We run the armed forces' satellite links, and a new generation of craft is to be built for us and our partner nations.
We need a geostationary communications satellite that carries three radio bands at once.

1. Volume: two craft a year.
2. X band: one antenna to send and one to receive, with beams that steer without moving the antennas.
3. Ka band: six spot beams, each pointed on its own to any place on the visible Earth, which reaches 8.7 degrees from the centre.
4. UHF, near 300 MHz: separate antennas to send and to receive, with at least 5 m of clear space between them in orbit.
5. Power: 20 kW at 100 V, also through eclipses of 1.2 hours.
6. Heat: the equipment gives off about 10 kW. The radiating faces must stay at 45 C or below at the end of life, whichever side the Sun is on.
7. Launch mass: 6,100 kg, with propellant.
8. Launcher: a clamp band of 1,666 mm, and a fairing with a clear diameter of 4.6 m.
9. Launch loads: 5 g along and 2 g across on the whole craft, and 6 g in any direction on folded outer parts. A folded solar wing must have its first mode at 40 Hz or higher on a rigid base.
10. Orbit: it goes from the launcher's transfer orbit to its station by itself, and holds that for 15 years, on at most 1,250 kg of propellant.
11. Rehearsal: everything that unfolds must be released and folded again on the ground at least five times with the flight parts, and nothing replaced.
12. Cost: structure and mechanisms, without payload and bought electronics, at no more than 6 million euros a craft. Tooling made only for this craft may cost 300,000 euros in all.

## Design

**What the brief turns into**

Three demands pull against each other: 20 kW of solar cells, 10 kW of radiator, and a 4.6 m fairing. Propellant settles the thrusters. Transfer and 15 years on station ask about 2,250 m/s of a chemical engine, and at 3.1 km/s of exhaust speed that is 6,100 × (1 − e^(−2,250/3,100)) = 3.1 t. A 5 kW, 0.3 N Hall thruster at an assumed 55% efficiency gives 2 × 0.55 × 5,000 / 0.3 = 18 km/s. Its slow spiral asks more, about 3,000 m/s with the station keeping, but even that needs only about 0.9 t. Two tanks with 550 kg of xenon each go in the middle.

**A cylinder between two radiator walls**

The launcher ring feeds a cone and a cylinder of 1,194 mm with a 4 mm wall, which holds both tanks. Four decks and the webs carry two walls, 3.0 m apart over their faces, with most of the equipment on their insides. A box of flat panels alone would bring the round ring's load in at a few corners.

I take 6,650 kg, with its centre 1.5 m above the cylinder's foot. 5 g along gives 326 kN / 14,950 mm² = 22 MPa, and 2 g across gives 196 kN m / 4.45 × 10⁶ mm³ = 44 MPa. The ideal shell buckles at 0.605 × 70,000 × 4 / 595 = 285 MPa. Real shells reach about 0.3 of that, 85 MPa, against 66. The two hand holes, through which the tanks' ports are joined, make this a matter for test. Beside its welds, though, 5052 softens to a yield of about 65 MPa, so the cylinder's foot needs a thicker wall.

**Aluminium, because of the price**

Carbon-faced panels would be lighter, but they need lay-up tools and curing for 17 panel shapes, at two craft a year. I use 5052 sheet on bought honeycomb: 1 mm skins on the walls, 0.5 mm on the decks and 0.3 mm on the wings. Laser cutting needs no tools. Most fittings are 6061, sawn, turned, milled or laser-cut. Cones and dishes are spun on simple mandrels. The launcher ring is an extruded section, rolled and welded. Only the UHF helix's 3.96 m former needs a large mould, and rotation moulding keeps that cheap. The price of this choice is mass.

**Wings that fold inside 4.6 m**

A main panel of 4.33 × 2.2 m carries 1.9 kW of cells. Six in a row would give 11.4 kW a wing, but folded at a 60 mm pitch their outer corners would span 2 × √(2,115² + 1,100²) = 4.77 m. So each wing has four main panels and three side panels of 1.26 kW. The side panels are only 10 mm thick and lie in the 30 mm gaps between the main ones. Two wings give 2 × (4 × 1.9 + 3 × 1.26) = 22.8 kW. Folded, the widest points are the side panels' hinges and steppers, at 4.58 m.

A main panel's stiffness is 70,000 × 0.3 × 29.7² / 2 = 9.3 kN m, and it weighs 3.1 kg/m². Held at its ends and its middle it would vibrate at 1.57 / 2.165² × √(9,260/3.1) = 18 Hz. Four pairs of hold-downs cut the longest span to 1.49 m, which gives 39 Hz for a simply supported strip. The side panels lean on the main ones, and their 3 × 17 kg lower it to 39 × √(118/169) = 33 Hz. Continuity over the cups adds to that.

**Locks that close again**

Explosive bolts are lighter, but each rehearsal would use up a set. I use 26 powered bolts that screw home again: eight a wing at 24 kN, and ten at 12 kN for the antennas and arms. A wing's bolts pass through cups in the panels, which meet on rings of 76/68 mm. One ring stays shut up to 24,000 × (0.076² + 0.068²) / (8 × 0.076) = 410 N m. The cups are hard anodised against cold welding. Silicone pads hold the side panels off the cells, and a pin locks each dish.

**Joints and their torque**

Springs open the panel hinges, and cable loops keep the lines in step. The root turns half as far as the panels, so folded it must hold back 2 × 4 lines × 2 springs × 2 N m = 32 N m. Its actuator is rated at 60 N m. Inside are a 1 N m stepper, a 160:1 strain wave gear rated at 67 N m and a crossed roller bearing. The same actuator serves twelve joints: roots, arms, pallet, boom and round antenna. Separate sizes would save some mass, but each would need its own parts and tests for a handful a year.

Each side panel has a 10 N m geared stepper against 4 N m of springs, and lets the panel out slowly.

The wing drive turns endlessly. A 34-tooth pinion on a 200-tooth wheel and a 49:1 self-locking gearbox make 288:1. I expect it to need 6 N m at most in orbit, and it is rated at 40. A second motor is the spare. Its slip ring takes 120 A, against 114 A from the wing.

**Antennas that keep out of each other's way**

The X-band arrays stand on the Earth deck, with twelve tiles each. Six 400 mm Ka dishes sit on a pallet that folds down; each has two gimbals of ±9 degrees. Tilting the whole pallet would point all six beams together.

For UHF, a helix needs about one wavelength round a turn: at its wide foot π × 0.33 = 1.04 m, or 290 MHz. It goes on a 3.41 m boom on one side, and a 2.24 m patch antenna on the other. Side by side on the Earth deck, the two could not be 5 m apart.

**Thrusters that follow the centre of mass**

A fixed 0.3 N jet that misses the centre of mass by 0.1 m fills a 50 N m s reaction wheel in 28 minutes. As the tanks empty, that centre moves. So two thrusters ride on each of two three-joint arms, and the jet is aimed through it.

**Ten kilowatts of heat**

The walls' outer faces have about 19.5 m² of mirror tiles. At roughly 400 W/m² they shed 7.8 kW, which is too little. I add tiles on the walls' inner flanks and on both sides of the middle bay, 32 m² in all, for an estimated 11.6 kW on the day's mean and 10.8 kW in the worst hour. Heat pipes spread the heat in the panels. The arrays stand off the walls, so pumped ammonia carries theirs to the condensers.

**Cables, assembly and service**

Harness bundles run through 100 mm holes in the decks. Cables cross most joints along the axis, so that they only twist. Two drive boxes hold 40 channels for 34 steppers and two wing resolvers; their covers lift off with the plugs in place.

Ring, cone and cylinder are welded first, then the tanks go in. Decks and webs follow from aft forward, then the dressed walls, the sides and blankets, arrays, antennas and arms, and last the wings, panel by panel. On the ground every unfolding part hangs in a rig, because the actuators can't lift them. In orbit there is no service.

**Check against the brief**

1. Two a year: not shown. The processes need little tooling, but the hours for two craft have to be planned.
2. X band: two fixed arrays; beam steering to be tested.
3. Ka band: pointing met, six dishes at ±9 degrees against 8.7; a clear view missed. When the three dishes nearest the body tilt more than about 4 degrees toward it, the Earth deck's edge cuts into their beams, and at full tilt it shades more than a quarter of each dish. The pallet must hold them farther from the body; how far, and whether it still folds inside the fairing, has to be worked out.
4. UHF: spacing met, over 6 m at the nearest points; tuning to be tested on the helix, missed by the patches. The 380 mm patches look short beside the half wave of 500 mm at 300 MHz. Their length is half a wave at 395 MHz, and edge fields mend only part of that. Larger patches on a new feed board must replace them, and fewer will fit.
5. Power: met when new, 22.8 kW; missed at the end of life. At the June solstice the Sun stands 23.4 degrees off and shines 3% weaker, and with 15% assumed for ageing 22.8 × 0.92 × 0.97 × 0.85 = 17.3 kW is left. The slow spiral through the radiation belts may age them more, so I allow 25%: stronger cells must give 20 / (0.92 × 0.97 × 0.75) = 30 kW when new, through slip rings, leads and conditioner inputs for 150 A a wing; their ageing is to be tested. Four batteries hold 36 kWh when new, against 24 kWh for an eclipse; what 15 years leave of it is still to be calculated.
6. Heat: to be tested; the worst hour leaves only 8%.
7. Launch mass: missed. Body 5,670, wings 496, arms 78, pallet 46, boom 34, round antenna 80 and harness 250 make about 6,650 kg, 9% over. Carbon skins would win back only part of that. Question to the buyer: may the craft weigh this much, or which 550 kg of payload can go?
8. Launcher: band met; fairing met at rest, with 12 mm to spare a side. Movement at launch is to be tested.
9. Launch loads: missed at the cylinder's welded foot, 66 MPa against 65; 6 g on the folded parts is to be worked out, then tested. I estimate 44 Hz for the folded wing on a rigid base, but only about 28 Hz on the craft's own wall. The 44 Hz needs a new sum with the side panels' mass, and more hold-downs if it falls below 40.
10. Propellant: 1,100 kg carried, within the limit of 1,250; life to be tested. At 6,650 kg the thrusters need 1.0 t, which leaves little for the cold gas jets, so a full budget must come before release.
11. Rehearsal: the locks, pins and latches can all be reset; five cycles are to be tested.
12. Cost: not costed. Aluminium sheet, one actuator size and few moulds serve it. Quotes must show no more than 6 million euros a craft and 300,000 for tooling.

Other weak spots stay open. The folded wings reach 1.2 m past the separation plane, so the adapter must be tall: can the buyer's launcher take one? The two 12 kW conditioners share a tie, but neither can carry the full load alone; a spare is needed, or an agreed list of loads to shed. The rotary actuators have no end stops, and must get them.

The model that follows has none of these changes yet. Next:

1. Get the buyer's answers on the mass, adapter and loads to shed; release waits for them.
2. Redraw the pallet, cylinder's foot, end stops, patches, feed board, cells, slip rings, wing leads and conditioner inputs; release waits for these too.
3. Then add up the mass and propellant, work out the batteries' ageing, the 6 g loads and the folded wing's first mode, and check the folded width again; release waits for these sums too.

design.py (build123d, millimetres) builds the pieces and their assembly, and ends with product, the parts list, where each made piece names the folder of its shop programs. Part 1 of 7:

FILE: design.py
"""X runs along the wings, the Earth lies toward -y."""
import math
from collections import Counter, defaultdict
from functools import cache

from build123d import *


# ---- Body. Stations along y are measured from the wing axis
WALL_X = 1500  # outer face of the radiator walls
PANEL_T, SKIN_T, WALL_SKIN_T, WEB_T, WEB_SKIN_T = 30, 0.5, 1, 20, 1
BAY_X = WALL_X - PANEL_T
WALL_NOSE, WALL_SHOULDER, WALL_TAIL = -3920, -2230, 1450
WALL_NOSE_Z, WALL_Z = 850, 1400
WALL_NOTCH = ((410, WALL_Z), (760, 860), (WALL_TAIL, 860))
EARTH_DECK_Y, UPPER_FLOOR_Y, LOWER_FLOOR_Y, AFT_DECK_Y = -3350, -1650, -380, 570  # faces toward the Earth
EARTH_DECK_Z, FORE_Z, MID_Z, AFT_Z = 1000, 700, 1080, 900  # half widths
BAYS = {"Fore": (EARTH_DECK_Y + PANEL_T, UPPER_FLOOR_Y, FORE_Z), "Mid": (UPPER_FLOOR_Y + PANEL_T, LOWER_FLOOR_Y, MID_Z), "Aft": (LOWER_FLOOR_Y + PANEL_T, AFT_DECK_Y, AFT_Z)}
AFT_FACE_Y = AFT_DECK_Y + PANEL_T
PANEL_PLAY, BOND, SPLICE = 0.5, 0.1, 0.5  # round a side panel; a glue line; foaming adhesive round a block in a core
BLADE_PLAY = 0.2  # the glue line beside a tang of rolled plate, whose thickness strays
LANE_X, LANE_Z, OUTER_LANE_Z, LANE_D = 930, 250, 880, 100  # harness holes
TUBE_D, TUBE_T = 1194, 4  # central cylinder
PIPE_HOLE_Y, PIPE_HOLE_ANGLES, PIPE_HOLE_D = -1500, (25, 155), 24
HAND_HOLE, HAND_HOLE_Y = (300, 160), -1850  # two, through which the tanks' ports are joined
FLOOR_PLAY, COLLAR_W, COLLAR_T, COLLAR_ARC = 3, 40, 12, 76  # the floors clear the cylinder, and collars in four arcs tie them to it
WEB_ANGLE, WEB_ANGLE_T = 50, 2  # they tie both skins of a web to the cylinder
TUBE_L = BAYS["Aft"][0] - BAYS["Fore"][0]
RING_D, RING_ID, RING_Y, RING_LIP, RING_RAMP = 1666, 1590, 762, 6.5, 15  # launcher interface 1666: the clamp band wedges on the lip's ramp
RING_SPIGOT, BARREL_D, BARREL_T = (1606, 3), 1630, 8  # the adapter's shear lip enters the recess
CONE_T, FRAME_T, NECK_RING, SKIRT_RING = 6, 20, (1300, 1080), (1730, 1560)  # a ring frame at each end of the cone, which also seats a deck
CONE_Y = BAYS["Aft"][0] + FRAME_T
CONE_L, RING_L = AFT_FACE_Y - CONE_Y, RING_Y - AFT_FACE_Y - FRAME_T
CLEAT, CLEAT_T, CLEAT_L, CLEAT_PITCH, SHORT_CLEAT_L = 50, 8, 200, 70, 50
CLEAT_SCREW = 30  # from a deck's face to the screw line
WALL_CLEAT_Z, BATTERY_CLEAT_Z, SIDE_CLEAT_X = (-560, 560), (-765, 765), (-1000, 0, 1000)
WEB_CLEAT_Y = {"Fore": (-3000, -2500, -2000), "Mid": (-1300, -700)}  # they hand a wall's launch load to the webs
WALL_CLEATS = {(BAYS["Fore"][0], 1): WALL_CLEAT_Z, (BAYS["Mid"][0], 1): WALL_CLEAT_Z, (LOWER_FLOOR_Y, -1): WALL_CLEAT_Z,
               (BAYS["Aft"][0], 1): (0, *BATTERY_CLEAT_Z), (AFT_DECK_Y, -1): (0, *WALL_CLEAT_Z, *BATTERY_CLEAT_Z)}  # a deck's face and the way that it looks
# Two channels inside each wall reach through the aft deck, and carry the wall's tail with the wing's aft hold-downs
RIB_H, RIB_W, RIB_T, RIB_MITRE, RIB_Y, RIB_Z, RIB_PLAY = 200, 50, 3, 45, (-340, 1440), 153, 3
INSERT_D, BLOCK_W, BLOCK_T, FEED_D = 14, 30, PANEL_T - 2 * WALL_SKIN_T, 20  # inserts, blocks in the walls' cores, feedthroughs
POTTED_D, SKIN_HOLE = 36, 7  # a tapped insert lies between the skins, and is bonded to both and to the core: 4.3 kN
MIRROR_T, MIRROR_MARGIN, MODULE_SEAM = 0.3, 60, 40
FLANK_MARGIN, FLANK_NOTCH = 20, 250  # the mirror tiles on the walls' inner faces clear the decks, the side panels and the pallet's pedestals
BLANKET_T, BLANKET_PLAY, HEAD_ROOM = 2, 5, 16  # multilayer insulation covers the faces that are no radiators, and is cut round their fittings and screws
LEDGES = {"Deck ledge": ("Earth deck", BAYS["Fore"][0], 1, FORE_Z, EARTH_DECK_Z), "Upper ledge": ("Upper floor", UPPER_FLOOR_Y, -1, FORE_Z, MID_Z),
          "Lower ledge": ("Lower floor", BAYS["Aft"][0], 1, AFT_Z, MID_Z)}  # a deck, its face, the way that this looks, and the half widths between which it shows
PLATE_T, HEAVY_T = 10, 20  # lugs and mounts; those of the wings and the round antenna

# ---- Equipment inside
SLOT_PITCH, UNIT_L, UNIT_W, UNIT_FOOT_W, UNIT_FOOT_T = 370, 350, 360, 430, 8
UNIT_HOLES = (300, 400)
RAIL_W, RAIL_T = 30, 12
UNIT_H = {"Amplifier bank": 320, "Multiplexer": 280, "Digital processor": 350, "Frequency converter": 300, "Power conditioner": 360, "Thruster supply": 260, "Flight computer": 240, "Xenon regulator": 220}
ROWS = (("Fore", -345, ("Amplifier bank",) * 4), ("Fore", 345, ("Amplifier bank",) * 4),
        ("Mid", -790, ("Multiplexer",) * 3), ("Mid", -280, ("Frequency converter",) * 3), ("Mid", 280, ("Digital processor",) * 3), ("Mid", 790, ("Multiplexer",) * 3),
        ("Aft", -480, ("Power conditioner", "Thruster supply")), ("Aft", 480, ("Flight computer", "Xenon regulator")))
# The batteries lie on the walls of the aft bay, with a deck's cleat at each end
BATTERY_Z, BATTERY_SIZE, BATTERY_FOOT, BATTERY_SCREWS, BATTERY_PITCH = 780, (810, 160, 240), (16, 3), 6, (150, 136)
PLUG_D, PLUG_H, PLUG_L, PLUG_PITCH = 30, 20, 320, 14
# Long heat pipes under the units carry their heat along the wall; cross pipes in its core carry it to the edges and the outer skin
HEAT_PIPE_W, HEAT_PIPE_H, HEAT_PIPE_Y, HEAT_PIPE_Z = 12, 11.5, (-3860, 520), (220, 330, 430)
FILLER_T = 0.7  # laid wet on the pipes, which stand lower than the rails; the units' screws squeeze it to the gap, whatever that is
CROSS_PIPE_Z, CROSS_PIPE_L = 160, {"Short": 660, "Middle": 900, "Long": 1180}
CROSS_PIPE_Y = {"Short": range(-3850, -3200, 200), "Middle": range(-3050, -2500, 170), "Long": (*range(-2360, -1800, 240), *range(-1650, -1000, 200), -870, -630, *range(-450, 400, 200))}
COOLED_ROW, CONDENSER, CONDENSER_PORTS = "Multiplexer", (1110, 300), 200  # an array's ammonia loop gives its heat to the wall under these rows
SIDE_CONDENSER_X, SIDE_PIPE_L, SIDE_PIPE_Y = 850, 2800, range(-540, 541, 180)  # and to both sides of the middle bay, in whose cores heat pipes spread it
PUMP_AT, PUMP_SIZE, PUMP_HOLES = (560, 850), (300, 180, 160), (270, 210)
VALVE_AT = (1150, 100)  # xenon fill and drain valves on the aft deck
TANK_D, TANK_FLANGE_D, TANK_PCD, TANK_SCREWS, TANK_Y = 900, 950, 926, 8, (-1200, -2500)
TANK_RING_T, TANK_RING_ID, TANK_FLANGE_T, TANK_PORT = 20, 905, 8, 40
WHEEL_AT, WHEEL_TILT, WHEEL_D, WHEEL_H, WHEEL_HOLES = (620, 720), 35, 350, 120, (300, 260)
WEDGE_T, WEDGE_W, WEDGE_RUN, WEDGE_LOW, WEDGE_FOOT = 4, 300, 320, 40, 40
BOX_AT, BOX_BASE, BOX_BASE_T, BOX_W, BOX_H, BOX_T = (560, -850), (250, 170), 8, 190, 140, 4
CARD, CARD_T, CARD_HOLES, CARDS, STANDOFF_L = (160, 100), 1.6, (150, 90), 5, 20  # Eurocard
PEG_EDGE, PEG_SPREAD = 4.6, 7.7  # locating pegs of the Micro-Fit 3.0 sockets
CARD_CHANNELS, CARD_INPUTS, PLUG_LEVEL = (-54, -18, 18, 54), (-54, 18), 5  # motor plugs on the card's +y edge; power and data plugs on the other
DATA_HOLES, DATA_HOLES_EDGE = 63.5, 9.12  # right-angle D-sub socket, 37 pins
BOX_HOLES, BOX_END_HOLES, PLUG_WINDOW, DATA_WINDOW = (230, 70), (140, 146), (26, 16), (72, 16)

# ---- Outside of the walls
RADIATOR_Y, RADIATOR_Z = (350, 1530), 860
RAISED_Y, RAISED_Z, RAISED_SIZE = 1420, 415, (600, 730, 70)  # two light plates on each of the batteries' radiators
LOOP_Y, LOOP_Z = (900, 1380), (240, 700)  # where a battery's loop heat pipe is bonded to the inside of the wall's tail
CLUSTER_Y, CLUSTER_Z, CLUSTER_CANT, CLUSTER_SPLAY, CLUSTER_HOLES, CLUSTER_FEED_Z = -1850, 380, 65, 25, 76, 90
CLUSTER_BEAM = (110, 900, 20)
SUN_SENSOR_AT = (-3420, 900)

# ---- Earth face
ARRAY_AT, ARRAY_W, ARRAY_H, ARRAY_T, ARRAY_LIP = ((730, -60), (-730, 340)), 1130, 740, 2, 40
TAPE_T = 3  # lets a plastic cover grow and shrink on its aluminium
FACE_T, GRILLE_D, GRILLE_T, GRILLE_SLOTS, GRILLE_PITCH, GRILLE_SLOT, GRILLE_ANGLE = 3, 1090, 6, 10, 100, 36, -32
COLD_PLATE_W, COLD_PLATE_T, POST_L, POST_PITCH, POST_T, POST_LIP, POST_SCREWS = 1030, 20, 410, 940, 4, 40, range(-420, 421, 140)  # a box of four webs carries the plate
DECK_BAR = (20, 880, PANEL_T - 2 * SKIN_T)  # bonded between the deck's skins under each web, and tapped for its screws
GROOVE_W, GROOVE_DEPTH, GROOVE_RUNS, GROOVE_X, GROOVE_PORT = 8, 7, 8, 380, 60  # the ammonia line is bedded in the plate under the tiles
TILE_W, TILE_H, TILE_PITCH, FORMER_W, FORMER_H, FORMER_HOLES = 250, 280, 255, 560, 280, 600
HORN_AT, HORN_D, HORN_THROAT, HORN_L = ((-1250, -640), (-750, -640)), 180, 90, 270
GUIDE_D, GUIDE_BORE, GUIDE_L, PROBE_Z = 32, 28, 75, 14  # round X-band guide; the probe stands across it, a quarter wave from its end
EARTH_SENSOR_AT, EARTH_SENSOR, EARTH_SENSOR_FOOT = (-330, -560), (130, 200, 420), (170, 240)
SWITCH_AT, SWITCH_SIZE, SWITCH_HOLES = ((330, -2120), (-270, -2120)), (560, 620), (500, 560)
TRACKER_AT, TRACKER_W, TRACKER_CANT = (560, -3000), 150, 45  # they look out between the antennas and the wings
WAVEGUIDE_AT, WAVEGUIDE_L, ADAPTER_L = (-640, -3100), 900, 40
WAVEGUIDE = (31.7, 15.8, 1.6)  # WR112

# ---- Rotary actuator, one size for twelve joints: z = 0 is the output face
OUT_PCD, OUT_PILOT, OUT_PILOT_H, OUT_D, BOLTS = 65, 40, 3, 78, 6
XR_BORE, XR_OD, XR_PITCH, XR_PCD, XR_SINK, XR_BOLTS = 55, 120, 85, 105, 5.4, 8  # crossed roller bearing 55 x 120 x 15
XR_TOP, XR_SEAT, MOUNT_Z = -6, -21, -31
FLANGE_D, MOUNT_PCD, SPIGOT_D, MOUNT_R = 160, 144, 128, 90
ROPE_D, ROPE_GROOVE_W, ROPE_CIRCLE, ROPE_Z = 2, 3, 158, -26  # a wing's first synchronising loop lies in a groove of the flange
NIPPLE_D, NIPPLE_L, NIPPLE_ANGLE = 6, 7, 60  # swaged on the rope, and let into the groove
RESOLVER_BORE, RESOLVER_GAP_D, RESOLVER_D, RESOLVER_SEAT = 40.1, 60.5, 92, -33
SW_OD, SW_PD, SW_PCD, SW_BOSS_PCD, SW_BOSS_BORE, SW_BORE = 85, 63.5, 75, 30, 20, 11  # strain wave set, size 25
SW_HOLES, SW_BOSS_BOLTS, LEAD_HOLE_D = 12, 8, 4.5  # the resolver's leads pass through a free hole of the circular spline
CUP_Z, CUP_BOSS_T, SPLINE_Z, SPLINE_BACK, WAVE_HUB_Z = -37, 5, -59, -69, -74
CAN_D, WEB_Z, STATOR_Z, CAN_END, CAP_END, CAP_PCD = 100, -86, -92, -116, -128, 93
STATOR_D, STATOR_L, AIR_GAP_D, ROTOR_BORE = 86, 20, 50, 15
BALL_BORE, BALL_OD, BALL_W, REAR_BALL_Z = 12, 28, 8, -113  # 6001
KEY_W, KEY_L, KEY_Z, SOCKET_R, SOCKET_D = 4, 10, -67, 28, 12
RATIO, FIT = 160, 0.02
BALL_SEAT = BALL_OD + FIT  # H7, bonded
WAVE_ROOM, WAVE_T, WAVE_PRESS = 2, 0.3, 0.2  # the rear bearing floats, and a wave washer preloads the pair

# ---- Wing drive: z = 0 is the wall's outer face
NOSE_D, NOSE_L, DRIVE_FLANGE_D, DRIVE_BACK, DRIVE_PCD, DRIVE_SCREWS = 200, 50, 280, -42, 250, 8
MAIN_BORE, MAIN_OD, MAIN_W, MAIN_Z = 150, 176, 13, (-30, 27)  # angular contact bearings 150 x 176 x 13
SHAFT_BORE, SHAFT_FACE, SHAFT_PCD, ROOT_PCD, SHIM_T = 120, 64, 135, 170, 0.5
GEARBOX_D, GEARBOX_SPLIT_D, GEARBOX_PCD, GEARBOX_BACK, GEARBOX_RATIO = 210, 158, 190, -85, 49
GEARBOX_SINK, GEARBOX_HUB_D, GEARBOX_HUB_Z = 11, 52, -100  # its screws' heads lie below its back; its long hub centres the torque tube
WHEEL_TEETH, PINION_TEETH, MODULE, BACKLASH, GEAR_Z, GEAR_W, GEAR_BORE, GEAR_PCD = 200, 34, 1, 0.14, -100, 10, 70, 90
PINION_W, PINION_HUB_D, PINION_HUB_L, PINION_CORNER, SET_SCREW_Z = 12, 18, 9, 1, 3.5  # the hub points toward the motor
GEAR_CENTRES = MODULE * (WHEEL_TEETH + PINION_TEETH) / 2 + 0.15  # opened for the scatter of the motor plate
PILLAR_L, MOTOR_PLATE_T, MOTOR_PLATE_D = 64, 6, 300
MOTOR_Z = DRIVE_BACK - PILLAR_L - MOTOR_PLATE_T
NEMA_W, NEMA_HOLES, NEMA_PILOT, NEMA_SHAFT, NEMA_L = 56.4, 47.14, 38.1, 8, 76  # NEMA 23
NEMA_SHAFT_L, NEMA_FLAT_L = 21, 15
SLIP_D, SLIP_L, SLIP_PCD, TORQUE_TUBE_D, TORQUE_TUBE_T, TORQUE_TUBE_L = 120, 148, 134, 40, 4, 245
LUG_Z, LUG_D, LUG_SLOT_W = MOTOR_Z - SLIP_L + 30, 13, 14  # the slip ring's two lugs slide down slots that are open at the torque tube's end

# ---- Wings
ROOT_X, WING_X, WING_Y, PANEL_PITCH, WING_W, HINGE_GAP = 1680, 4200, -60, 4400, 2200, 70
PANEL_L = PANEL_PITCH - HINGE_GAP
WING_SKIN_T, CELL_T, CELL_MARGIN, CELL_GAP = 0.3, 0.5, 10, 75
SIDE_L, SIDE_W, SIDE_T, SIDE_GAP = 4250, 1520, 10, 150
SIDE_PANELS = ((2, 1, 1), (3, 1, -1), (3, -1, 1))  # main panel, edge (z), face that it folds onto (y)
HINGE_Z, SIDE_HINGE_X = 750, (-1500, 1300)
YOKE_BAR, YOKE_BAR_T, YOKE_D, YOKE_T, YOKE_NECK, YOKE_SPREAD = 70, 3, 60, 4, 110, 45
YOKE_PLATE, CHEEK_R = (66, 190), 82
# Hinge, about its own axis: the panels' middle plane lies at y = HINGE_OFFSET
HINGE_OFFSET, KNUCKLE_R, BRIDGE_X, TANG_L, SIDE_TANG_L = 30, 13, 14, 60, 120
TANG_T, SIDE_TANG_T = PANEL_T - 2 * WING_SKIN_T, SIDE_T - 2 * WING_SKIN_T
BRIDGE_LOW, BRIDGE_TOP = HINGE_OFFSET - TANG_T / 2, HINGE_OFFSET + TANG_T / 2
FORK_W, FORK_SLOT, TONGUE_W, TONGUE_SLOT, SLOT_END, SLOT_R = 80, 61.2, 58, 42, 45, 6.5
PIN_D, BUSH_D, BUSH_L, CLIP_D, CLIP_T = 12, 14, 8, 9, 1.1
PIN_PLAY = 0.1  # lets the two hinges of a line find one axis
SPRING_WIRE, SPRING_R, SPRING_COILS, SPRING_PITCH, SPRING_LEG, SPRING_PRELOAD = 2.5, 13.5, 14, 2.7, 28, 180  # 1 N m open, 2 N m folded
ARBOR_D = 23
SPRING_LIFT = math.degrees(math.asin(BRIDGE_LOW / math.hypot(SPRING_LEG, SPRING_R + SPRING_WIRE / 2)) - math.atan2(SPRING_R + SPRING_WIRE / 2, SPRING_LEG))
STOP_Y, LATCH_X, LATCH_SCREWS, LATCH_W, LATCH_T = 33, 23, 16, 28, 0.45
LATCH_SLOT = (9, 6.3)  # drops over the head of an M3 screw
LATCH_ARCH, LATCH_PRELOAD = (24, 2), 4  # span and rise of the leaf's arch; degrees that it is bent further than it sits
PULLEY_W, PULLEY_HUB, PULLEY_PCD, TAIL_T, TAIL_L = 10, 4, 28, 20, 165
PULLEY_R = ROPE_CIRCLE / 4  # the first hinge turns twice as far as the root
ROPE_EDGE = WING_W / 2 + PULLEY_HUB + PULLEY_W / 2  # the ropes run beside the panels' edges
EYELET_D, ROPE_GUIDE_X, ROPE_GUIDE_Y, ROPE_GUIDE_TANG = 8, 400, (22, 32), 40
ROPE_FACES = {1: -1, 2: 1, 3: 1}  # the face (y) of each panel on which its loop clears the side hinges
ROOT_EYELETS, BAR_EYELETS = (42, 120), (-25, 15)  # the first loop's way across the yoke's plane
FLAP_DRIVE_X, FLAP_BRACKET_T = -1100, 6  # a geared stepper keeps each side panel folded until the wing is open, and then lets it out slowly

# ---- Launch locks: a powered bolt screws into a nut on the folded part and draws it onto its seat; in orbit it backs out
LOCK_D, LOCK_FLANGE_D, LOCK_FLANGE_T, LOCK_PCD, LOCK_SEAT, LOCK_SINK_D = 40, 70, 8, 58, 16, 22
LOCK_BOLT, LOCK_GRIP, LOCK_PLAY, LOCK_NUT_L, LOCK_NUT_THREAD = 10, 25, 0.1, 30, 27.5  # M10
LOCK_POST_D, LOCK_POST_T, LOCK_CAP_D, LOCK_FOOT_D, LOCK_FOOT_T, LOCK_FOOT_HOLES = 70, 3, 76, 160, 8, (90, 90)
# A wing folds toward the Earth end, with its drive at 180 degrees. Eight bolts pass through cups in its panels; the cups' shoulders trap the side panels' bushes.
# The cups are hard anodised against cold welding, and meet on a ring so wide that the bolt keeps it shut up to 410 N m
STACK_Y, STACK_PITCH = ROOT_X + PANEL_PITCH / 2 - WING_X, 2 * HINGE_OFFSET
STACK_X = ROOT_X - WING_Y + HINGE_OFFSET  # where the first panel's cups meet their seats
HOLD_DOWNS = ((-1920, 590), (-430, 550), (1060, 550), (1630, 550))  # each pair: aft of the stack's middle, and to either side of it
CUP_D, CUP_NECK_D, CUP_NOSE_D, CUP_BORE, CUP_CONE_D, CUP_CONE_H = 104, 92, 76, 58, 68, 3
CUP_RECESS = (CUP_CONE_D - CUP_BORE) / 2
HOLD_CONE_D, HOLD_CONE_T, HOLD_FOOT_D, HOLD_PCD, HOLD_BLOCK = 150, 3, 200, 176, (210, 140)
HOLD_CONE_L = STACK_X - LOCK_PLAY - LOCK_SEAT - WALL_X - 2 * PLATE_T
LOCK_L, LOCK_RISE = {"Long": 290, "Short": 70}, {"Long": CUP_CONE_H, "Short": 0}  # the wings' locks have a seat and a cone, as their cups do
LOCK_TRAVEL = {"Long": 3 * STACK_PITCH + CUP_RECESS + LOCK_GRIP - CUP_CONE_H, "Short": LOCK_GRIP}
LOCK_KN, LOCK_TORQUE, LOCK_AMPS = {"Long": 24, "Short": 12}, {"Long": (40, 60), "Short": (25, 40)}, {"Long": 3, "Short": 1}
# Sponge pads on both faces of a side panel are squeezed against the main panels beside it; they keep the cells clear, and push the stack apart when the bolts let go
SNUBBER_D, SNUBBER_SQUEEZE, SNUBBER_X, SNUBBER_Y = 50, 1, range(-1900, 1901, 760), (-540, 0, 540)
SNUBBER_H = (STACK_PITCH - PANEL_T - SIDE_T) / 2 + SNUBBER_SQUEEZE

# ---- Thruster arms
# Both stand at the walls' notches, and swing out through them until the jet's line passes through the centre of mass.
# The tube is raised before the base turns, or it would meet the wall.
ARM_AT, ARM_REACH, ARM_RISE, ARM_TUBE_D, ARM_TUBE_T, ARM_TUBE_L = (950, 770), 70, 130, 50, 3, 1600
THRUSTER_D, THRUSTER_H, THRUSTER_SPREAD, THRUSTER_HOLES = 200, 110, 125, 170
THRUSTER_CANT, THRUSTER_PLATE_T = 30, 8  # degrees between the jet and the tube
ARM_LOCK_Z, SADDLE_R = -810, 40

# ---- Dish pallet, about its hinge: z is the boresight
PALLET_AT, PALLET_W, PALLET_SPAN, PALLET_T, PALLET_BACK = (-1900, -1200), 2300, (-880, 100), 40, -160
LIP_L, LIP_H, LIP_T, LIP_PITCH = 720, 200, 2, 780
LOCK_BAR, PALLET_BLOCK, PALLET_BLOCK_SCREWS, PALLET_BLOCK_Y, DISH_BLOCK_D = (50, 30, 225), (80, 30), 30, (-350, -130), 50  # blocks between the skins take the screws
PEDESTAL_D, IDLE_PEDESTAL_D, PEDESTAL_T, IDLE_GAP, PAD_T = 170, 90, 4, 6, 6
DISH_X, DISH_ROWS, DISH_D, DISH_RIM, DISH_FLAT_D, DISH_FOCUS, DISH_T = (-770, 0, 770), (-110, -590), 400, 20, 80, 160, 1.5
DISH_DEPTH = ((DISH_D / 2) ** 2 - (DISH_FLAT_D / 2) ** 2) / (4 * DISH_FOCUS)
TRIPOD_H, TRIPOD_W, TRIPOD_TOP, TRIPOD_HUB_D, SUB_D, SUB_H = 84, 16, 58, 100, 84, 90
# Cassegrain: the subreflector is the hyperboloid whose foci are the dish's focus and the feed's phase centre, and which just meets the rim's ray
FEED_L, PHASE_CENTRE, MIRROR_D = 70, 68, 76
FOCUS_Z = DISH_FOCUS - (DISH_FLAT_D / 2) ** 2 / (4 * DISH_FOCUS) + DISH_T
GIMBAL_T, GIMBAL_REACH, GIMBAL_RISE, GIMBAL_D, GIMBAL_L, GIMBAL_FLANGE_D, GIMBAL_PCD, GIMBAL_OUT, GIMBAL_OUT_PCD = 5, 55, 50, 40, 50, 62, 50, 12, 20
# For launch a pin rises from the pallet into an ear of the elbow under each dish, and holds both its axes
PULLER_D, PULLER_H, PULLER_FLANGE_D, PULLER_FLANGE_T, PULLER_PCD, PULLER_MOTOR = 30, 66, 62, 4, 50, (18, 50, 22)  # the motor's diameter, height and offset
PULLER_PIN_D, PULLER_HEAD, PULLER_STROKE, EAR_L, EAR_W = 10, (16, 6), 40, 60, 26

# ---- Helix antenna and its boom, about the root hinge
BOOM_AT, BOOM_LEAN, BOOM_L, BOOM_W = (930, -1280), 2, 3410, 400
CHORD, CHORD_T, CHORD_START, CHORD_END, BRACE, BRACE_T = 40, 3, 60, 1550, 25, 1.5
RUNGS, LONG_BRACE, SHORT_BRACES, SHORT_BRACE_RUN = (120, 800, 1090), (170, 720), (830, 1120), 230
GUSSET, GUSSET_T, TAIL_REACH = (1400, 1850), 3, 190
STRUT_D, STRUT_T, PAD_D = 30, 3, 90
DECK_STRUT_FOOT = (-500, -840)
WALL_STRUTS = {"Upper": ((-15, 160), (480, -1150)), "Middle": ((15, 95), (700, -1215)), "Lower": ((15, -40), (790, -1300))}  # on the idle plate, on the wall
HELIX_X, HELIX_BACK, HELIX_L, HELIX_D, HELIX_TIP_D, HELIX_T = -335, 110, 3960, 330, 100, 3
GROUND_D, GROUND_T, CAN_H, HELIX_CROWN = 600, 6, 160, 15
HELIX_LUG_W, HELIX_LUG_FOOT = 90, (14, 240)
HELIX_FOOT_D, HELIX_FOOT_H, HELIX_CLAMP, HELIX_PCD, HELIX_SCREWS, HELIX_SQUEEZE = 400, 26, (460, 360), 436, 8, 0.5  # a ring clamps the foot and lets it grow and shrink
HELIX_TURNS, HELIX_WIRE_Z = 16, (45, 3930)
# Folded, boom and helix are locked to the body at their middles, and to the back of the folded pallet at their heavy ends
BOOM_STOWED, BOOM_LOCK_AT, TIP_LOCK_AT, HELIX_LOCK_AT, HELIX_COLLAR_W = -83, 1800, 3250, 2100, 16  # the locks' places along the boom and the helix
BASE_NUT_L, BASE_NUT_R = 60, GROUND_D / 2 - 2  # on the ground plane, outside the clamp

# The rim of the helix's ground plane is the lowest point
AXIS_HEIGHT = (BOOM_L + GROUND_D / 2) * math.cos(math.radians(BOOM_LEAN)) - HELIX_BACK * math.sin(math.radians(BOOM_LEAN)) - BOOM_AT[1]

# ---- Round antenna
ROUND_HINGE, ROUND_AT, ROUND_D, ROUND_T, RIM_H, RIM_T, RIM_LIP, RIM_SIDES = (700, -3780, 1310), (300, -4230, 2470), 2240, 20, 230, 1.5, 50, 12
PATCH_AF, PATCH_PITCH, PATCH_T, BACK_T = 380, 425, 1, 1
SPACER_AF, SPACER_T = 300, 40
DRUM_CORE_D, FEED_BOARD_D, FEED_BOARD_T, ROUND_FEED_AT = 2040, 2080, 0.5, (200, -500)
FEED_POST_X, FEED_POST_D, FEED_POST_THREAD = 165, 6, 8  # each patch is screwed to its feed post
ROUND_FOOT_Z, ROUND_FOOT, ROUND_FOOT_HOLES, ROUND_PAD = 840, (200, 280), (150, 200), (240, 700)
ROUND_FOOT_X = ROUND_HINGE[0] + 1.5 * HEAVY_T - MOUNT_Z
# Its two lock posts are one frame: a diagonal ties them, and a brace takes each one's launch load aft to a cleat of the upper floor
ROUND_CAP_D, BRACE_REACH, DIAGONAL_REACH, LOCK_BRACE_D = 250, 80, 58, 40  # a reach is from the post's axis to where the tube ends
BRACE_FOOT, BRACE_FOOT_EDGE, BRACE_AHEAD = (200, 130), 20, 55  # the edge and the brace's end are measured from the screws
CRADLE_W, CRADLE_H, CRADLE_T, CRADLE_WINDOW, CRADLE_THREAD = 940, 270, 12, (90, 385, 95), 26  # two on each side of the cylinder take the posts' screws

# ---- Threads and screws
PITCH = {3: 0.5, 4: 0.7, 5: 0.8, 6: 1.0, 8: 1.25, 10: 1.5}
CLEARANCE = {3: 3.4, 4: 4.5, 5: 5.5, 6: 6.6, 8: 9.0}
CAP_HEAD = {3: (5.5, 2.5), 4: (7, 3), 5: (8.5, 4), 6: (10, 5), 8: (13, 6)}  # ISO 4762: head, key

X, Y, Z = Vector(1, 0, 0), Vector(0, 1, 0), Vector(0, 0, 1)
UP, DOWN = (Align.CENTER, Align.CENTER, Align.MIN), (Align.CENTER, Align.CENTER, Align.MAX)
FLIP = Rot(180, 0, 0)


# ======== Sketches and features that several pieces share

def frame(origin, z, x):
    return Location(Plane(origin=origin, x_dir=x, z_dir=z))


def point(place, x=0, y=0, z=0):
    return (place * Pos(x, y, z)).position


def heading(place, way=Z):
    return point(place, *way) - place.position


def on_circle(pcd, count, z=0, start=0):
    return [Rot(0, 0, start + 360 * k / count) * Pos(pcd / 2, 0, z) for k in range(count)]


def on_corners(length, width, z=0):
    return [Pos(i * length / 2, j * width / 2, z) for i in (-1, 1) for j in (-1, 1)]


def flipped(places):
    return [place * FLIP for place in places]


def drill(places, d, depth):
    """Holes that run down from their places."""
    with Locations(*places):
        Cylinder(d / 2, depth, align=DOWN, mode=Mode.SUBTRACT)


def tap(places, d, depth):
    """Blind threads, drilled two pitches deeper."""
    drill(places, d, depth)
    drill(places, d - PITCH[d], depth + 2 * PITCH[d])


def half_section(*corners, chamfers=(), size=0.5):
    """The section of a round piece from (diameter, z) corners; those listed under chamfers are broken."""
    with BuildSketch() as section:
        Polygon(*[(d / 2, z) for d, z in corners], align=None)
        for k in chamfers:
            chamfer(section.vertices().sort_by_distance((corners[k][0] / 2, corners[k][1], 0))[0], size)
    return Plane.XZ * section.sketch


def ring_section(bore, outside, low, high, broken=False):
    return half_section((bore, low), (outside, low), (outside, high), (bore, high), chamfers=range(4 * broken), size=0.3)


def bent_section(line, thickness, radius):
    """The side view of a sheet that is bent along this centre line, with this inside radius."""
    line = [Vector(p) for p in line]
    normals = [(b - a).normalized().rotate(Axis.Z, 90) for a, b in zip(line, line[1:])]
    mitres = [normals[0], *[(u + v) / (1 + u.dot(v)) for u, v in zip(normals, normals[1:])], normals[-1]]
    left, right = ([p + m * side * thickness / 2 for p, m in zip(line, mitres)] for side in (1, -1))
    with BuildSketch() as section:
        Polygon(*right, *left[::-1], align=None)
        for k, (u, v) in enumerate(zip(normals, normals[1:]), 1):
            inner, outer = (left[k], right[k]) if u.cross(v).Z > 0 else (right[k], left[k])
            fillet(section.vertices().sort_by_distance(inner)[0], radius)
            fillet(section.vertices().sort_by_distance(outer)[0], radius + thickness)
    return Plane.XZ * section.sketch


def eye_outline(radius, *corners):
    """A round eye about the origin, with tangents to the first and the last of the corners, which run anticlockwise."""
    def touch(corner, side):
        angle = math.atan2(corner[1], corner[0]) + side * math.acos(radius / math.hypot(*corner))
        return radius * math.cos(angle), radius * math.sin(angle)
    first, last = touch(corners[0], -1), touch(corners[-1], 1)
    with BuildSketch() as outline:
        with BuildLine():
            Polyline(first, *corners, last)
            TangentArc(last, first, tangent=Vector(last) - Vector(corners[-1]))
        make_face()
    return outline.sketch


def holed(outline, *groups):
    """A flat outline less groups of round holes: (diameter, places)."""
    with BuildSketch() as sketch:
        add(outline)
        for d, places in groups:
            with Locations(*places):
                Circle(d / 2, mode=Mode.SUBTRACT)
    return sketch.sketch


def slab(outline, thickness):
    with BuildPart() as plate:
        extrude(outline, thickness, dir=Z)
    return plate.part


def sleeve(bore, outside, low, high, broken=False):
    with BuildPart() as ring:
        revolve(ring_section(bore, outside, low, high, broken), Axis.Z)
    return ring.part


def tube(size, wall, length, square=False, start=Z, end=Z):
    """A sawn tube along z, round or square, its ends cut square to the two normals."""
    with BuildPart() as piece:
        with BuildSketch(Plane.XY.offset(-2 * size)):
            if square:
                RectangleRounded(size, size, 2 * wall)
                RectangleRounded(size - 2 * wall, size - 2 * wall, wall, mode=Mode.SUBTRACT)
            else:
                Circle(size / 2)
                Circle(size / 2 - wall, mode=Mode.SUBTRACT)
        extrude(amount=length + 4 * size)
        split(bisect_by=Plane((0, 0, 0), z_dir=start), keep=Keep.TOP)
        split(bisect_by=Plane((0, 0, length), z_dir=end), keep=Keep.BOTTOM)
    return piece.part


def span_frame(a, b, normal):
    """Where a tube from a to b lies: z along it, x toward the normal of the face that it starts on."""
    way = (Vector(b) - Vector(a)).normalized()
    return frame(a, way, normal - way * normal.dot(way))


def strut(size, wall, a, b, start, end, square=False):
    """The tube that fits from a to b between two faces with these normals."""
    axes = Plane(span_frame(a, b, start))
    start, end = (Vector(n.dot(axes.x_dir), n.dot(axes.y_dir), n.dot(axes.z_dir)) for n in (start, end))
    return tube(size, wall, (Vector(b) - Vector(a)).length, square, start, end)


def gear_outline(teeth):
    """Involute teeth of 20 degrees, the first on +x."""
    pitch = MODULE * teeth / 2
    base, tip, root = pitch * math.cos(math.radians(20)), pitch + MODULE, pitch - 1.25 * MODULE

    def half_angle(r):
        involute = [math.tan(a) - a for a in (math.radians(20), math.acos(min(base / r, 1)))]
        return (math.pi * MODULE / 2 - BACKLASH) / (2 * pitch) + involute[0] - involute[1]

    def at(r, k, side):
        angle = 2 * math.pi * k / teeth + side * half_angle(r)
        return r * math.cos(angle), r * math.sin(angle)
    edges = []
    for k in range(teeth):
        edges += [Edge.make_three_point_arc(at(root, k, -1), at(pitch, k, -1), at(tip, k, -1)), Edge.make_line(at(tip, k, -1), at(tip, k, 1)),
                  Edge.make_three_point_arc(at(tip, k, 1), at(pitch, k, 1), at(root, k, 1)), Edge.make_line(at(root, k, 1), at(root, k + 1, -1))]
    return Face(Wire(edges))


CENTRE = [Pos(0, 0, 0)]
OUTPUT_HOLES = ((OUT_PILOT + 0.2, CENTRE), (CLEARANCE[5], on_circle(OUT_PCD, XR_BOLTS)))
MOUNT_HOLES = ((SPIGOT_D + 0.4, CENTRE), (6, on_circle(MOUNT_PCD, BOLTS, start=30)))
HEAVY_OUTPUT_HOLES, HEAVY_MOUNT_HOLES = ((OUT_PILOT + 1, CENTRE), OUTPUT_HOLES[1]), ((SPIGOT_D + 1, CENTRE), MOUNT_HOLES[1])  # the beam strays more in thick plate
INSERT_HOLE, POTTED_HOLE = INSERT_D + 2 * BOND, POTTED_D + 2 * BOND


# ======== Where the launch locks meet the folded antennas and arms; z points away from the body

ROUND_BACK_Y = ROUND_AT[1] + RIM_H + BACK_T  # behind the back sheet
FORE_LOCKS = [(side * LIP_PITCH / 2, PALLET_AT[0] + PALLET_SPAN[0] - LOCK_BAR[1] / 2) for side in (-1, 1)]
FOLDED_BOOM = Pos(0, *BOOM_AT) * Rot(BOOM_LEAN + BOOM_STOWED, 0, 0)


def helix_radius(z):
    return (HELIX_D + (HELIX_TIP_D - HELIX_D) * z / HELIX_L) / 2


HELIX_COLLAR_R = math.ceil(helix_radius(HELIX_LOCK_AT)) + HELIX_COLLAR_W
ARM_TUBE_AT = (ARM_AT[0] + ARM_REACH - MOUNT_Z + ARM_RISE, AFT_FACE_Y + PLATE_T - MOUNT_Z + ARM_RISE)
LOCK_SEATS = {"Pallet": [frame((x, y, PALLET_AT[1] + PALLET_BACK + LOCK_BAR[2]), -Z, X) for x, y in FORE_LOCKS],
              "Round": [frame((x, y, ROUND_HINGE[2] + ROUND_HINGE[1] - ROUND_BACK_Y - PAD_T - LOCK_NUT_L), Z, X) for x, y in FORE_LOCKS],
              "Boom": [FOLDED_BOOM * frame((0, -CHORD / 2 - LOCK_NUT_L, -BOOM_LOCK_AT), Y, X)],
              "Tip": [FOLDED_BOOM * frame((0, -CHORD / 2 - LOCK_NUT_L, -TIP_LOCK_AT), Y, X)],
              "Base": [FOLDED_BOOM * frame((HELIX_X, -BASE_NUT_R, LOCK_BAR[0] / 2 - BOOM_L - HELIX_BACK), Y, X)],
              "Helix": [FOLDED_BOOM * frame((HELIX_X, -HELIX_COLLAR_R - LOCK_NUT_L, HELIX_LOCK_AT - BOOM_L - HELIX_BACK), Y, X)],
              "Arm": [frame((side * ARM_TUBE_AT[0], ARM_TUBE_AT[1] - SADDLE_R - LOCK_NUT_L, ARM_LOCK_Z), Y, X) for side in (1, -1)]}
ON_PALLET = ("Tip", "Base")
LOCK_FACES = {"Pallet": (-Z, FORE_Z), "Round": (Z, FORE_Z), "Boom": (-Z, MID_Z), "Helix": (-Z, MID_Z), "Arm": (Y, AFT_FACE_Y),
              **dict.fromkeys(ON_PALLET, (-Z, -PALLET_AT[1] - PALLET_BACK))}  # the panel that each stands on


def lock_reach(kind):
    """From a seat down to the top of its post's foot."""
    (normal, level), seat = LOCK_FACES[kind], LOCK_SEATS[kind][0]
    return (seat.position.dot(normal) - level - LOCK_FOOT_T) / heading(seat).dot(normal)


def lock_feet(kind):
    normal = LOCK_FACES[kind][0]
    return [frame(point(seat, z=-lock_reach(kind)) - normal * LOCK_FOOT_T, normal, X) for seat in LOCK_SEATS[kind]]


def foot_screws(feet):
    return [foot * corner for foot in feet for corner in on_corners(*LOCK_FOOT_HOLES)]


# ======== Sandwich panels: two skins bonded on a honeycomb core

def bay_length(bay):
    return BAYS[bay][1] - BAYS[bay][0]


def bay_middle(bay):
    return (BAYS[bay][0] + BAYS[bay][1]) / 2


def rectangle(length, width, at=(0, 0)):
    with BuildSketch() as sketch:
        with Locations(at):
            Rectangle(length, width)
    return sketch.sketch


def disc(d):
    with BuildSketch() as sketch:
        Circle(d / 2)
    return sketch.sketch


def polygon(*corners):
    with BuildSketch() as sketch:
        Polygon(*corners, align=None)
    return sketch.sketch


def wall_blocks():
    """Where the cleats meet the wall, in its plane (y, z)."""
    beside_webs = [Pos(y, side * (WEB_T / 2 + CLEAT_SCREW)) * Rot(0, 0, 90) for stations in WEB_CLEAT_Y.values() for y in stations for side in (-1, 1)]
    return beside_webs + [Pos(y + way * CLEAT_SCREW, z) for (y, way), levels in WALL_CLEATS.items() for z in levels]


def wall_screws():
    return [block * Pos(0, k * CLEAT_PITCH) for block in wall_blocks() for k in (-1, 0, 1)]


def drive_screws():
    return on_circle(DRIVE_PCD, DRIVE_SCREWS, start=180 / DRIVE_SCREWS)


def panel_cups(way):
    """On a panel whose x runs aft (1) or forward (-1) in the folded stack."""
    return [Pos(way * along, side * across) for along, across in HOLD_DOWNS for side in (-1, 1)]


def hold_downs():
    return [Pos(STACK_Y, 0) * cup for cup in panel_cups(1)]


def cross_pipes(size):
    return [Pos(y, side * (CROSS_PIPE_Z + CROSS_PIPE_L[size] / 2)) for y in CROSS_PIPE_Y[size] for side in (-1, 1)]


def side_cleats(bay, end):
    """Each cleat's x, with its number of screws, at a side panel's fore (-1) or aft end; the long ones lie under the round antenna's braces."""
    return [(x, 3 if x and (bay, end) == ("Fore", 1) else 1) for x in SIDE_CLEAT_X]


TIE_Y = STACK_Y + HOLD_DOWNS[0][0]  # a cleat behind each of the fore hold-downs ties the wall to the side panel
TIE_SCREWS = [Pos(side * (BAY_X - CLEAT_SCREW), TIE_Y - bay_middle("Fore") + k * CLEAT_PITCH) for side in (-1, 1) for k in (-1, 0, 1)]
SIDE_PIPES = [Pos(0, y) for y in SIDE_PIPE_Y]


def side_screws(bay, counts=(1, 3)):
    at_decks = [Pos(x + (k - count // 2) * CLEAT_PITCH, end * (bay_length(bay) / 2 - CLEAT_SCREW)) for end in (-1, 1) for x, count in side_cleats(bay, end) if count in counts for k in range(count)]
    return at_decks + TIE_SCREWS * (bay == "Fore" and 1 in counts)


def switch_screws():
    return [Pos(x, y - bay_middle("Fore")) * corner for x, y in SWITCH_AT for corner in on_corners(*SWITCH_HOLES)]


def battery_screws(z=0, across=BATTERY_PITCH[1] / 2):
    return [Pos((k - (BATTERY_SCREWS - 1) / 2) * BATTERY_PITCH[0], y, z) for y in sorted({-across, across}) for k in range(BATTERY_SCREWS)]


LANES = on_corners(2 * LANE_X, 2 * LANE_Z)
OUTER_LANES = on_corners(2 * LANE_X, 2 * OUTER_LANE_Z)
DECK_LANES = {"Earth deck": [Pos(LANE_X, LANE_Z), Pos(-LANE_X, LANE_Z), Pos(LANE_X, OUTER_LANE_Z)], "Upper floor": LANES + OUTER_LANES, "Lower floor": LANES, "Aft deck": LANES}
WALL_FEEDS = [Pos(y, side * z) for y, z in (SUN_SENSOR_AT, (CLUSTER_Y, CLUSTER_FEED_Z)) for side in (-1, 1)]
DECK_FEEDS, HORN_HOLES = [Pos(*EARTH_SENSOR_AT)], [Pos(*at) for at in HORN_AT]
ADAPTER_AT = [(WAVEGUIDE_AT[0], y) for y in (WAVEGUIDE_AT[1] - ADAPTER_L / 2, WAVEGUIDE_AT[1] + WAVEGUIDE_L + ADAPTER_L / 2)]
SIDE_FEEDS = [Pos(x, y - bay_middle("Fore")) for x, y in (*SWITCH_AT, TRACKER_AT, *ADAPTER_AT, *FORE_LOCKS)]
FORE_FEET = [Pos(x, y - bay_middle("Fore")) for x, y in FORE_LOCKS]
FORE_LOCK_SCREWS = foot_screws(FORE_FEET)
BOOM_FEEDS = [Pos(-foot.position.X, foot.position.Y - bay_middle("Mid")) for foot in lock_feet("Boom") + lock_feet("Helix")]
ARM_FEEDS, VALVE_HOLES = ([Pos(side * x, z) for side in (1, -1)] for x, z in ((ARM_TUBE_AT[0], ARM_LOCK_Z), VALVE_AT))
POST_FEET = [Rot(0, 0, 90 * k) * Pos((POST_PITCH + POST_LIP) / 2 + POST_T, 0) for k in range(4)]
POST_HOLES = [foot * Pos(0, y) for foot in POST_FEET for y in POST_SCREWS]
DECK_BARS = [Pos(*at) * foot for at in ARRAY_AT for foot in POST_FEET]

DECK_INSERTS = {"Earth deck": [Pos(ROUND_FOOT_X, ROUND_FOOT_Z) * corner for corner in on_corners(*ROUND_FOOT_HOLES)],
                "Upper floor": [Pos(side * PUMP_AT[0], PUMP_AT[1]) * corner for side in (1, -1) for corner in on_corners(*PUMP_HOLES)], "Aft deck": foot_screws(ARM_FEEDS)}
SIDE_INSERTS = {"Fore": switch_screws(), "Boom": foot_screws(BOOM_FEEDS)}
CONE_HOLE = BARREL_D + 10
ARM_HOLES = [Pos(side * ARM_AT[0], ARM_AT[1]) for side in (1, -1)]


@cache
def wall_outline():
    plain = polygon((WALL_NOSE, -WALL_NOSE_Z), (WALL_SHOULDER, -WALL_Z), (WALL_TAIL, -WALL_Z), *WALL_NOTCH[::-1], (WALL_SHOULDER, WALL_Z), (WALL_NOSE, WALL_NOSE_Z))
    return holed(plain, (FEED_D, WALL_FEEDS))


def notched_deck(half_width):
    """The long heat pipes pass its edges."""
    with BuildSketch() as outline:
        Rectangle(2 * BAY_X, 2 * half_width)
        with Locations(*[corner for z in HEAT_PIPE_Z for corner in on_corners(2 * BAY_X, 2 * z)]):
            Rectangle(2 * RAIL_T + 4, RAIL_W + 4, mode=Mode.SUBTRACT)
    return outline.sketch


def earth_deck_outline():
    return holed(notched_deck(EARTH_DECK_Z), (LANE_D, DECK_LANES["Earth deck"]), (FEED_D, DECK_FEEDS), (GUIDE_D + 1, HORN_HOLES))


def upper_floor_outline():
    return holed(notched_deck(MID_Z), (TUBE_D + 2 * FLOOR_PLAY, CENTRE), (LANE_D, DECK_LANES["Upper floor"]))


def lower_floor_outline():
    return holed(notched_deck(MID_Z), (TUBE_D + 2 * FLOOR_PLAY, CENTRE), (LANE_D, DECK_LANES["Lower floor"]))


def aft_deck_outline():
    with BuildSketch() as outline:
        Rectangle(2 * BAY_X, 2 * AFT_Z)
        with Locations(*on_corners(2 * BAY_X, 2 * RIB_Z + RIB_W)):
            Rectangle(2 * (RIB_H + RIB_PLAY), RIB_W + 2 * RIB_PLAY, mode=Mode.SUBTRACT)
    return holed(outline.sketch, (CONE_HOLE, CENTRE), (LANE_D, DECK_LANES["Aft deck"]), (SPIGOT_D + 2, ARM_HOLES), (FEED_D, ARM_FEEDS + VALVE_HOLES))


def side_outline(bay):
    outline = holed(rectangle(2 * (BAY_X - PANEL_PLAY), bay_length(bay) - 2 * PANEL_PLAY), (INSERT_HOLE, side_screws(bay)))
    return holed(outline, (INSERT_HOLE, FORE_LOCK_SCREWS), (FEED_D, SIDE_FEEDS)) if bay == "Fore" else outline


def boom_side_outline():
    """The middle bay's side that carries the locks of the boom and the helix."""
    return holed(side_outline("Mid"), (FEED_D, BOOM_FEEDS))


def web_outline(bay):
    root = TUBE_D / 2 + FLOOR_PLAY
    return holed(rectangle(BAY_X - root, bay_length(bay), ((BAY_X + root) / 2, 0)), (LANE_D, [Pos(LANE_X, 0)]))


def radiator_outline():
    heads = [screw for screw in wall_screws() if screw.position.X > RADIATOR_Y[0]]
    return holed(rectangle(RADIATOR_Y[1] - RADIATOR_Y[0], 2 * RADIATOR_Z, (sum(RADIATOR_Y) / 2, 0)), (HEAD_ROOM, heads), (HOLD_FOOT_D + 6, hold_downs()[4:]))


def raised_plate_outline():
    """The aft hold-down stands in its hole"""
    return holed(rectangle(*RAISED_SIZE[:2]), (HOLD_FOOT_D + 6, [Pos(-RAISED_Y, -RAISED_Z) * hold_downs()[-1]]))


def pallet_outline():
    return holed(rectangle(PALLET_W, PALLET_SPAN[1] - PALLET_SPAN[0], (0, sum(PALLET_SPAN) / 2)), (FEED_D, PALLET_FEEDS))


DISH_SHIFT = GIMBAL_REACH + GIMBAL_OUT + GIMBAL_RISE
DISH_FEET = [Pos(x, y) * Rot(0, 0, 180 * row) * Pos(DISH_SHIFT, -DISH_SHIFT) for x in DISH_X for row, y in enumerate(DISH_ROWS)]
LUG_BLOCKS = {side: [Pos(side * PALLET_W / 2, y) * Rot(0, 0, 90 * side) for y in PALLET_BLOCK_Y] for side in (1, -1)}  # each block's +y points into the pallet
LOCK_BLOCKS = [Pos(x, PALLET_SPAN[0]) for x, _ in FORE_LOCKS]
PALLET_BLOCKS = LUG_BLOCKS[1] + LUG_BLOCKS[-1] + LOCK_BLOCKS
PULLER_PLACE, PULLER_SCREWS = Pos(-DISH_SHIFT - EAR_L, DISH_SHIFT), on_circle(PULLER_PCD, 4, start=45)  # from a dish's foot
PULLERS = [foot * PULLER_PLACE for foot in DISH_FEET]
PALLET_FEEDS = [Pos(foot.position.X, foot.position.Y - PALLET_AT[0]) for kind in ON_PALLET for foot in lock_feet(kind)]


def block_screws(blocks, out=0, z=PALLET_T / 2):
    return [block * frame((side * PALLET_BLOCK_SCREWS / 2, -out, z), -Y, X) for block in blocks for side in (-1, 1)]


def make_wall_skin():
    cone_screws = [place * hole for place in hold_downs() for hole in on_circle(HOLD_PCD, BOLTS)]
    return slab(holed(wall_outline(), (NOSE_D + 1, CENTRE), (7, wall_screws() + drive_screws()), (LOCK_D + 4, hold_downs()), (CLEARANCE[8], cone_screws)), WALL_SKIN_T)


def make_wall_core():
    with BuildPart() as core:
        with BuildSketch():
            add(wall_outline())
            Circle(DRIVE_FLANGE_D / 2 + BOND, mode=Mode.SUBTRACT)
            with Locations(*wall_blocks()):
                Rectangle(BLOCK_W + 2 * SPLICE, CLEAT_L + 2 * SPLICE, mode=Mode.SUBTRACT)
            with Locations(*hold_downs()):
                Circle(HOLD_BLOCK[0] / 2 + SPLICE, mode=Mode.SUBTRACT)
            for size, length in CROSS_PIPE_L.items():
                with Locations(*cross_pipes(size)):
                    Rectangle(HEAT_PIPE_W + 2 * SPLICE, length + 2 * SPLICE, mode=Mode.SUBTRACT)
        extrude(amount=BLOCK_T)
    return core.part


def make_wall_block():
    with BuildPart() as block:
        Box(BLOCK_W, CLEAT_L, BLOCK_T, align=UP)
        drill([Pos(0, k * CLEAT_PITCH, BLOCK_T) for k in (-1, 0, 1)], CLEARANCE[6], BLOCK_T)
    return block.part


def make_drive_ring():
    with BuildPart() as ring:
        revolve(half_section((NOSE_D + 0.2, 0), (DRIVE_FLANGE_D, 0), (DRIVE_FLANGE_D, BLOCK_T), (NOSE_D + 0.2, BLOCK_T), chamfers=(0, 3)), Axis.Z)
        drill(flipped(drive_screws()), CLEARANCE[6], BLOCK_T)
    return ring.part


def make_hold_down_block():
    with BuildPart() as ring:
        revolve(ring_section(*HOLD_BLOCK[::-1], 0, BLOCK_T, True), Axis.Z)
        drill(flipped(on_circle(HOLD_PCD, BOLTS)), 8, BLOCK_T)
    return ring.part


def skin_over(outline, inserts):
    return slab(holed(outline, (SKIN_HOLE, inserts)), SKIN_T)


def core_round(outline, inserts):
    return slab(holed(outline, (POTTED_HOLE, inserts)), PANEL_T - 2 * SKIN_T)


def make_earth_deck_skin():
    return skin_over(earth_deck_outline(), [bar * Pos(0, y) for bar in DECK_BARS for y in POST_SCREWS] + DECK_INSERTS["Earth deck"])


def make_earth_deck_core():
    with BuildPart() as core:
        with BuildSketch():
            add(holed(earth_deck_outline(), (POTTED_HOLE, DECK_INSERTS["Earth deck"])))
            with Locations(*DECK_BARS):
                Rectangle(DECK_BAR[0] + 2 * SPLICE, DECK_BAR[1] + 2 * SPLICE, mode=Mode.SUBTRACT)
        extrude(amount=PANEL_T - 2 * SKIN_T)
    return core.part


def make_deck_bar():
    with BuildPart() as bar:
        Box(*DECK_BAR, align=UP)
        drill([Pos(0, y, DECK_BAR[2]) for y in POST_SCREWS], 6, DECK_BAR[2])
    return bar.part


def make_upper_floor_skin():
    return skin_over(upper_floor_outline(), DECK_INSERTS["Upper floor"])


def make_upper_floor_core():
    return core_round(upper_floor_outline(), DECK_INSERTS["Upper floor"])


def make_lower_floor_skin():
    return slab(lower_floor_outline(), SKIN_T)


def make_lower_floor_core():
    return slab(lower_floor_outline(), PANEL_T - 2 * SKIN_T)


def make_aft_deck_skin():
    reliefs = [arm * hole for arm in ARM_HOLES for hole in on_circle(MOUNT_PCD, BOLTS, start=30)]  # for the tips of the arm bases' screws
    return skin_over(aft_deck_outline(), DECK_INSERTS["Aft deck"] + reliefs)


def make_aft_deck_core():
    return core_round(aft_deck_outline(), DECK_INSERTS["Aft deck"])


def make_fore_side_skin():
    return skin_over(side_outline("Fore"), SIDE_INSERTS["Fore"])


def make_fore_side_core():
    return core_round(side_outline("Fore"), SIDE_INSERTS["Fore"])


def make_mid_side_skin():
    return slab(side_outline("Mid"), SKIN_T)


def core_round_pipes(outline):
    with BuildPart() as core:
        with BuildSketch():
            add(outline)
            with Locations(*SIDE_PIPES):
                Rectangle(SIDE_PIPE_L + 2 * SPLICE, HEAT_PIPE_W + 2 * SPLICE, mode=Mode.SUBTRACT)
        extrude(amount=PANEL_T - 2 * SKIN_T)
    return core.part


def make_mid_side_core():
    return core_round_pipes(side_outline("Mid"))


def make_boom_side_skin():
    return skin_over(boom_side_outline(), SIDE_INSERTS["Boom"])


def make_boom_side_core():
    return core_round_pipes(holed(boom_side_outline(), (POTTED_HOLE, SIDE_INSERTS["Boom"])))


def make_aft_side_skin():
    return slab(side_outline("Aft"), SKIN_T)


def make_aft_side_core():
    return slab(side_outline("Aft"), PANEL_T - 2 * SKIN_T)


def make_fore_web_skin():
    return slab(web_outline("Fore"), WEB_SKIN_T)


def make_fore_web_core():
    return slab(web_outline("Fore"), WEB_T - 2 * WEB_SKIN_T)


def make_mid_web_skin():
    return slab(web_outline("Mid"), WEB_SKIN_T)


def make_mid_web_core():
    return slab(web_outline("Mid"), WEB_T - 2 * WEB_SKIN_T)


def make_radiator_skin():
    return slab(radiator_outline(), SKIN_T)


def make_radiator_core():
    return slab(radiator_outline(), PANEL_T - 2 * SKIN_T)


def make_raised_plate_skin():
    return slab(raised_plate_outline(), SKIN_T)


def make_raised_plate_core():
    return slab(raised_plate_outline(), RAISED_SIZE[2] - 2 * SKIN_T)


def make_pallet_skin():
    elbows, pullers = ([foot * hole for foot in feet for hole in holes] for feet, holes in ((DISH_FEET, on_circle(GIMBAL_OUT_PCD, 3)), (PULLERS, PULLER_SCREWS)))
    return skin_over(holed(pallet_outline(), (4, elbows), (5, pullers)), foot_screws(PALLET_FEEDS))


def make_pallet_core():
    with BuildPart() as core:
        with BuildSketch():
            add(holed(pallet_outline(), (DISH_BLOCK_D + 2 * SPLICE, DISH_FEET), (PULLER_FLANGE_D + 2 * SPLICE, PULLERS), (POTTED_HOLE, foot_screws(PALLET_FEEDS))))
            with Locations(*PALLET_BLOCKS):
                Rectangle(PALLET_BLOCK[0] + 2 * SPLICE, 2 * (PALLET_BLOCK[1] + SPLICE), mode=Mode.SUBTRACT)
        extrude(amount=PALLET_T - 2 * SKIN_T)
    return core.part


def make_pallet_block():
    with BuildPart() as block:
        Box(*PALLET_BLOCK, PALLET_T - 2 * SKIN_T, align=(Align.CENTER, Align.MIN, Align.MIN))
        drill(block_screws(CENTRE, z=PALLET_T / 2 - SKIN_T), 6, PALLET_BLOCK[1])
    return block.part


def make_dish_block():
    height = PALLET_T - 2 * SKIN_T
    with BuildPart() as block:
        revolve(half_section((10, 0), (DISH_BLOCK_D, 0), (DISH_BLOCK_D, height), (10, height), chamfers=(1, 2)), Axis.Z)
        tap(on_circle(GIMBAL_OUT_PCD, 3, height), 3, 12)
    return block.part


def make_puller_block():
    height = PALLET_T - 2 * SKIN_T
    with BuildPart() as block:
        revolve(ring_section(PULLER_D, PULLER_FLANGE_D, 0, height, True), Axis.Z)
        tap([Pos(0, 0, height) * hole for hole in PULLER_SCREWS], 4, 12)
    return block.part


def round_outline(outline):
    return holed(outline, (FEED_D, [Pos(*ROUND_FEED_AT)]))


def make_round_face_skin():
    return slab(round_outline(disc(ROUND_D)), SKIN_T)


def make_round_face_core():
    return slab(round_outline(disc(ROUND_D)), ROUND_T - 2 * SKIN_T)


# ======== Body structure

def make_central_cylinder():
    with BuildPart() as cylinder:
        revolve(ring_section(TUBE_D - 2 * TUBE_T, TUBE_D, 0, TUBE_L), Axis.Z)
        drill([Rot(0, 0, angle) * frame((TUBE_D / 2, 0, BAYS["Aft"][0] - PIPE_HOLE_Y), X, Y) for angle in PIPE_HOLE_ANGLES], PIPE_HOLE_D, 4 * TUBE_T)
        with BuildSketch(Plane.XZ):
            with Locations((0, BAYS["Aft"][0] - HAND_HOLE_Y)):
                SlotOverall(*HAND_HOLE, rotation=90)
        extrude(amount=TUBE_D, both=True, mode=Mode.SUBTRACT)
    return cylinder.part


def make_thrust_cone():
    """Straight from under the cylinder's wall to over the launcher ring's; the aft tank goes in through its neck."""
    neck, skirt = (TUBE_D - TUBE_T) / 2, (BARREL_D - BARREL_T) / 2
    end = CONE_L - CONE_T / 2 * math.sin(math.atan2(skirt - neck, CONE_L))
    with BuildPart() as cone:
        revolve(bent_section([(TANK_FLANGE_D / 2 + 5, CONE_T / 2), (neck, CONE_T / 2), (skirt, end)], CONE_T, 2 * CONE_T), Axis.Z)
    return cone.part


def make_neck_ring():
    return slab(holed(disc(NECK_RING[0]), (NECK_RING[1], CENTRE)), FRAME_T)


def make_skirt_ring():
    return slab(holed(disc(SKIRT_RING[0]), (SKIRT_RING[1], CENTRE)), FRAME_T)
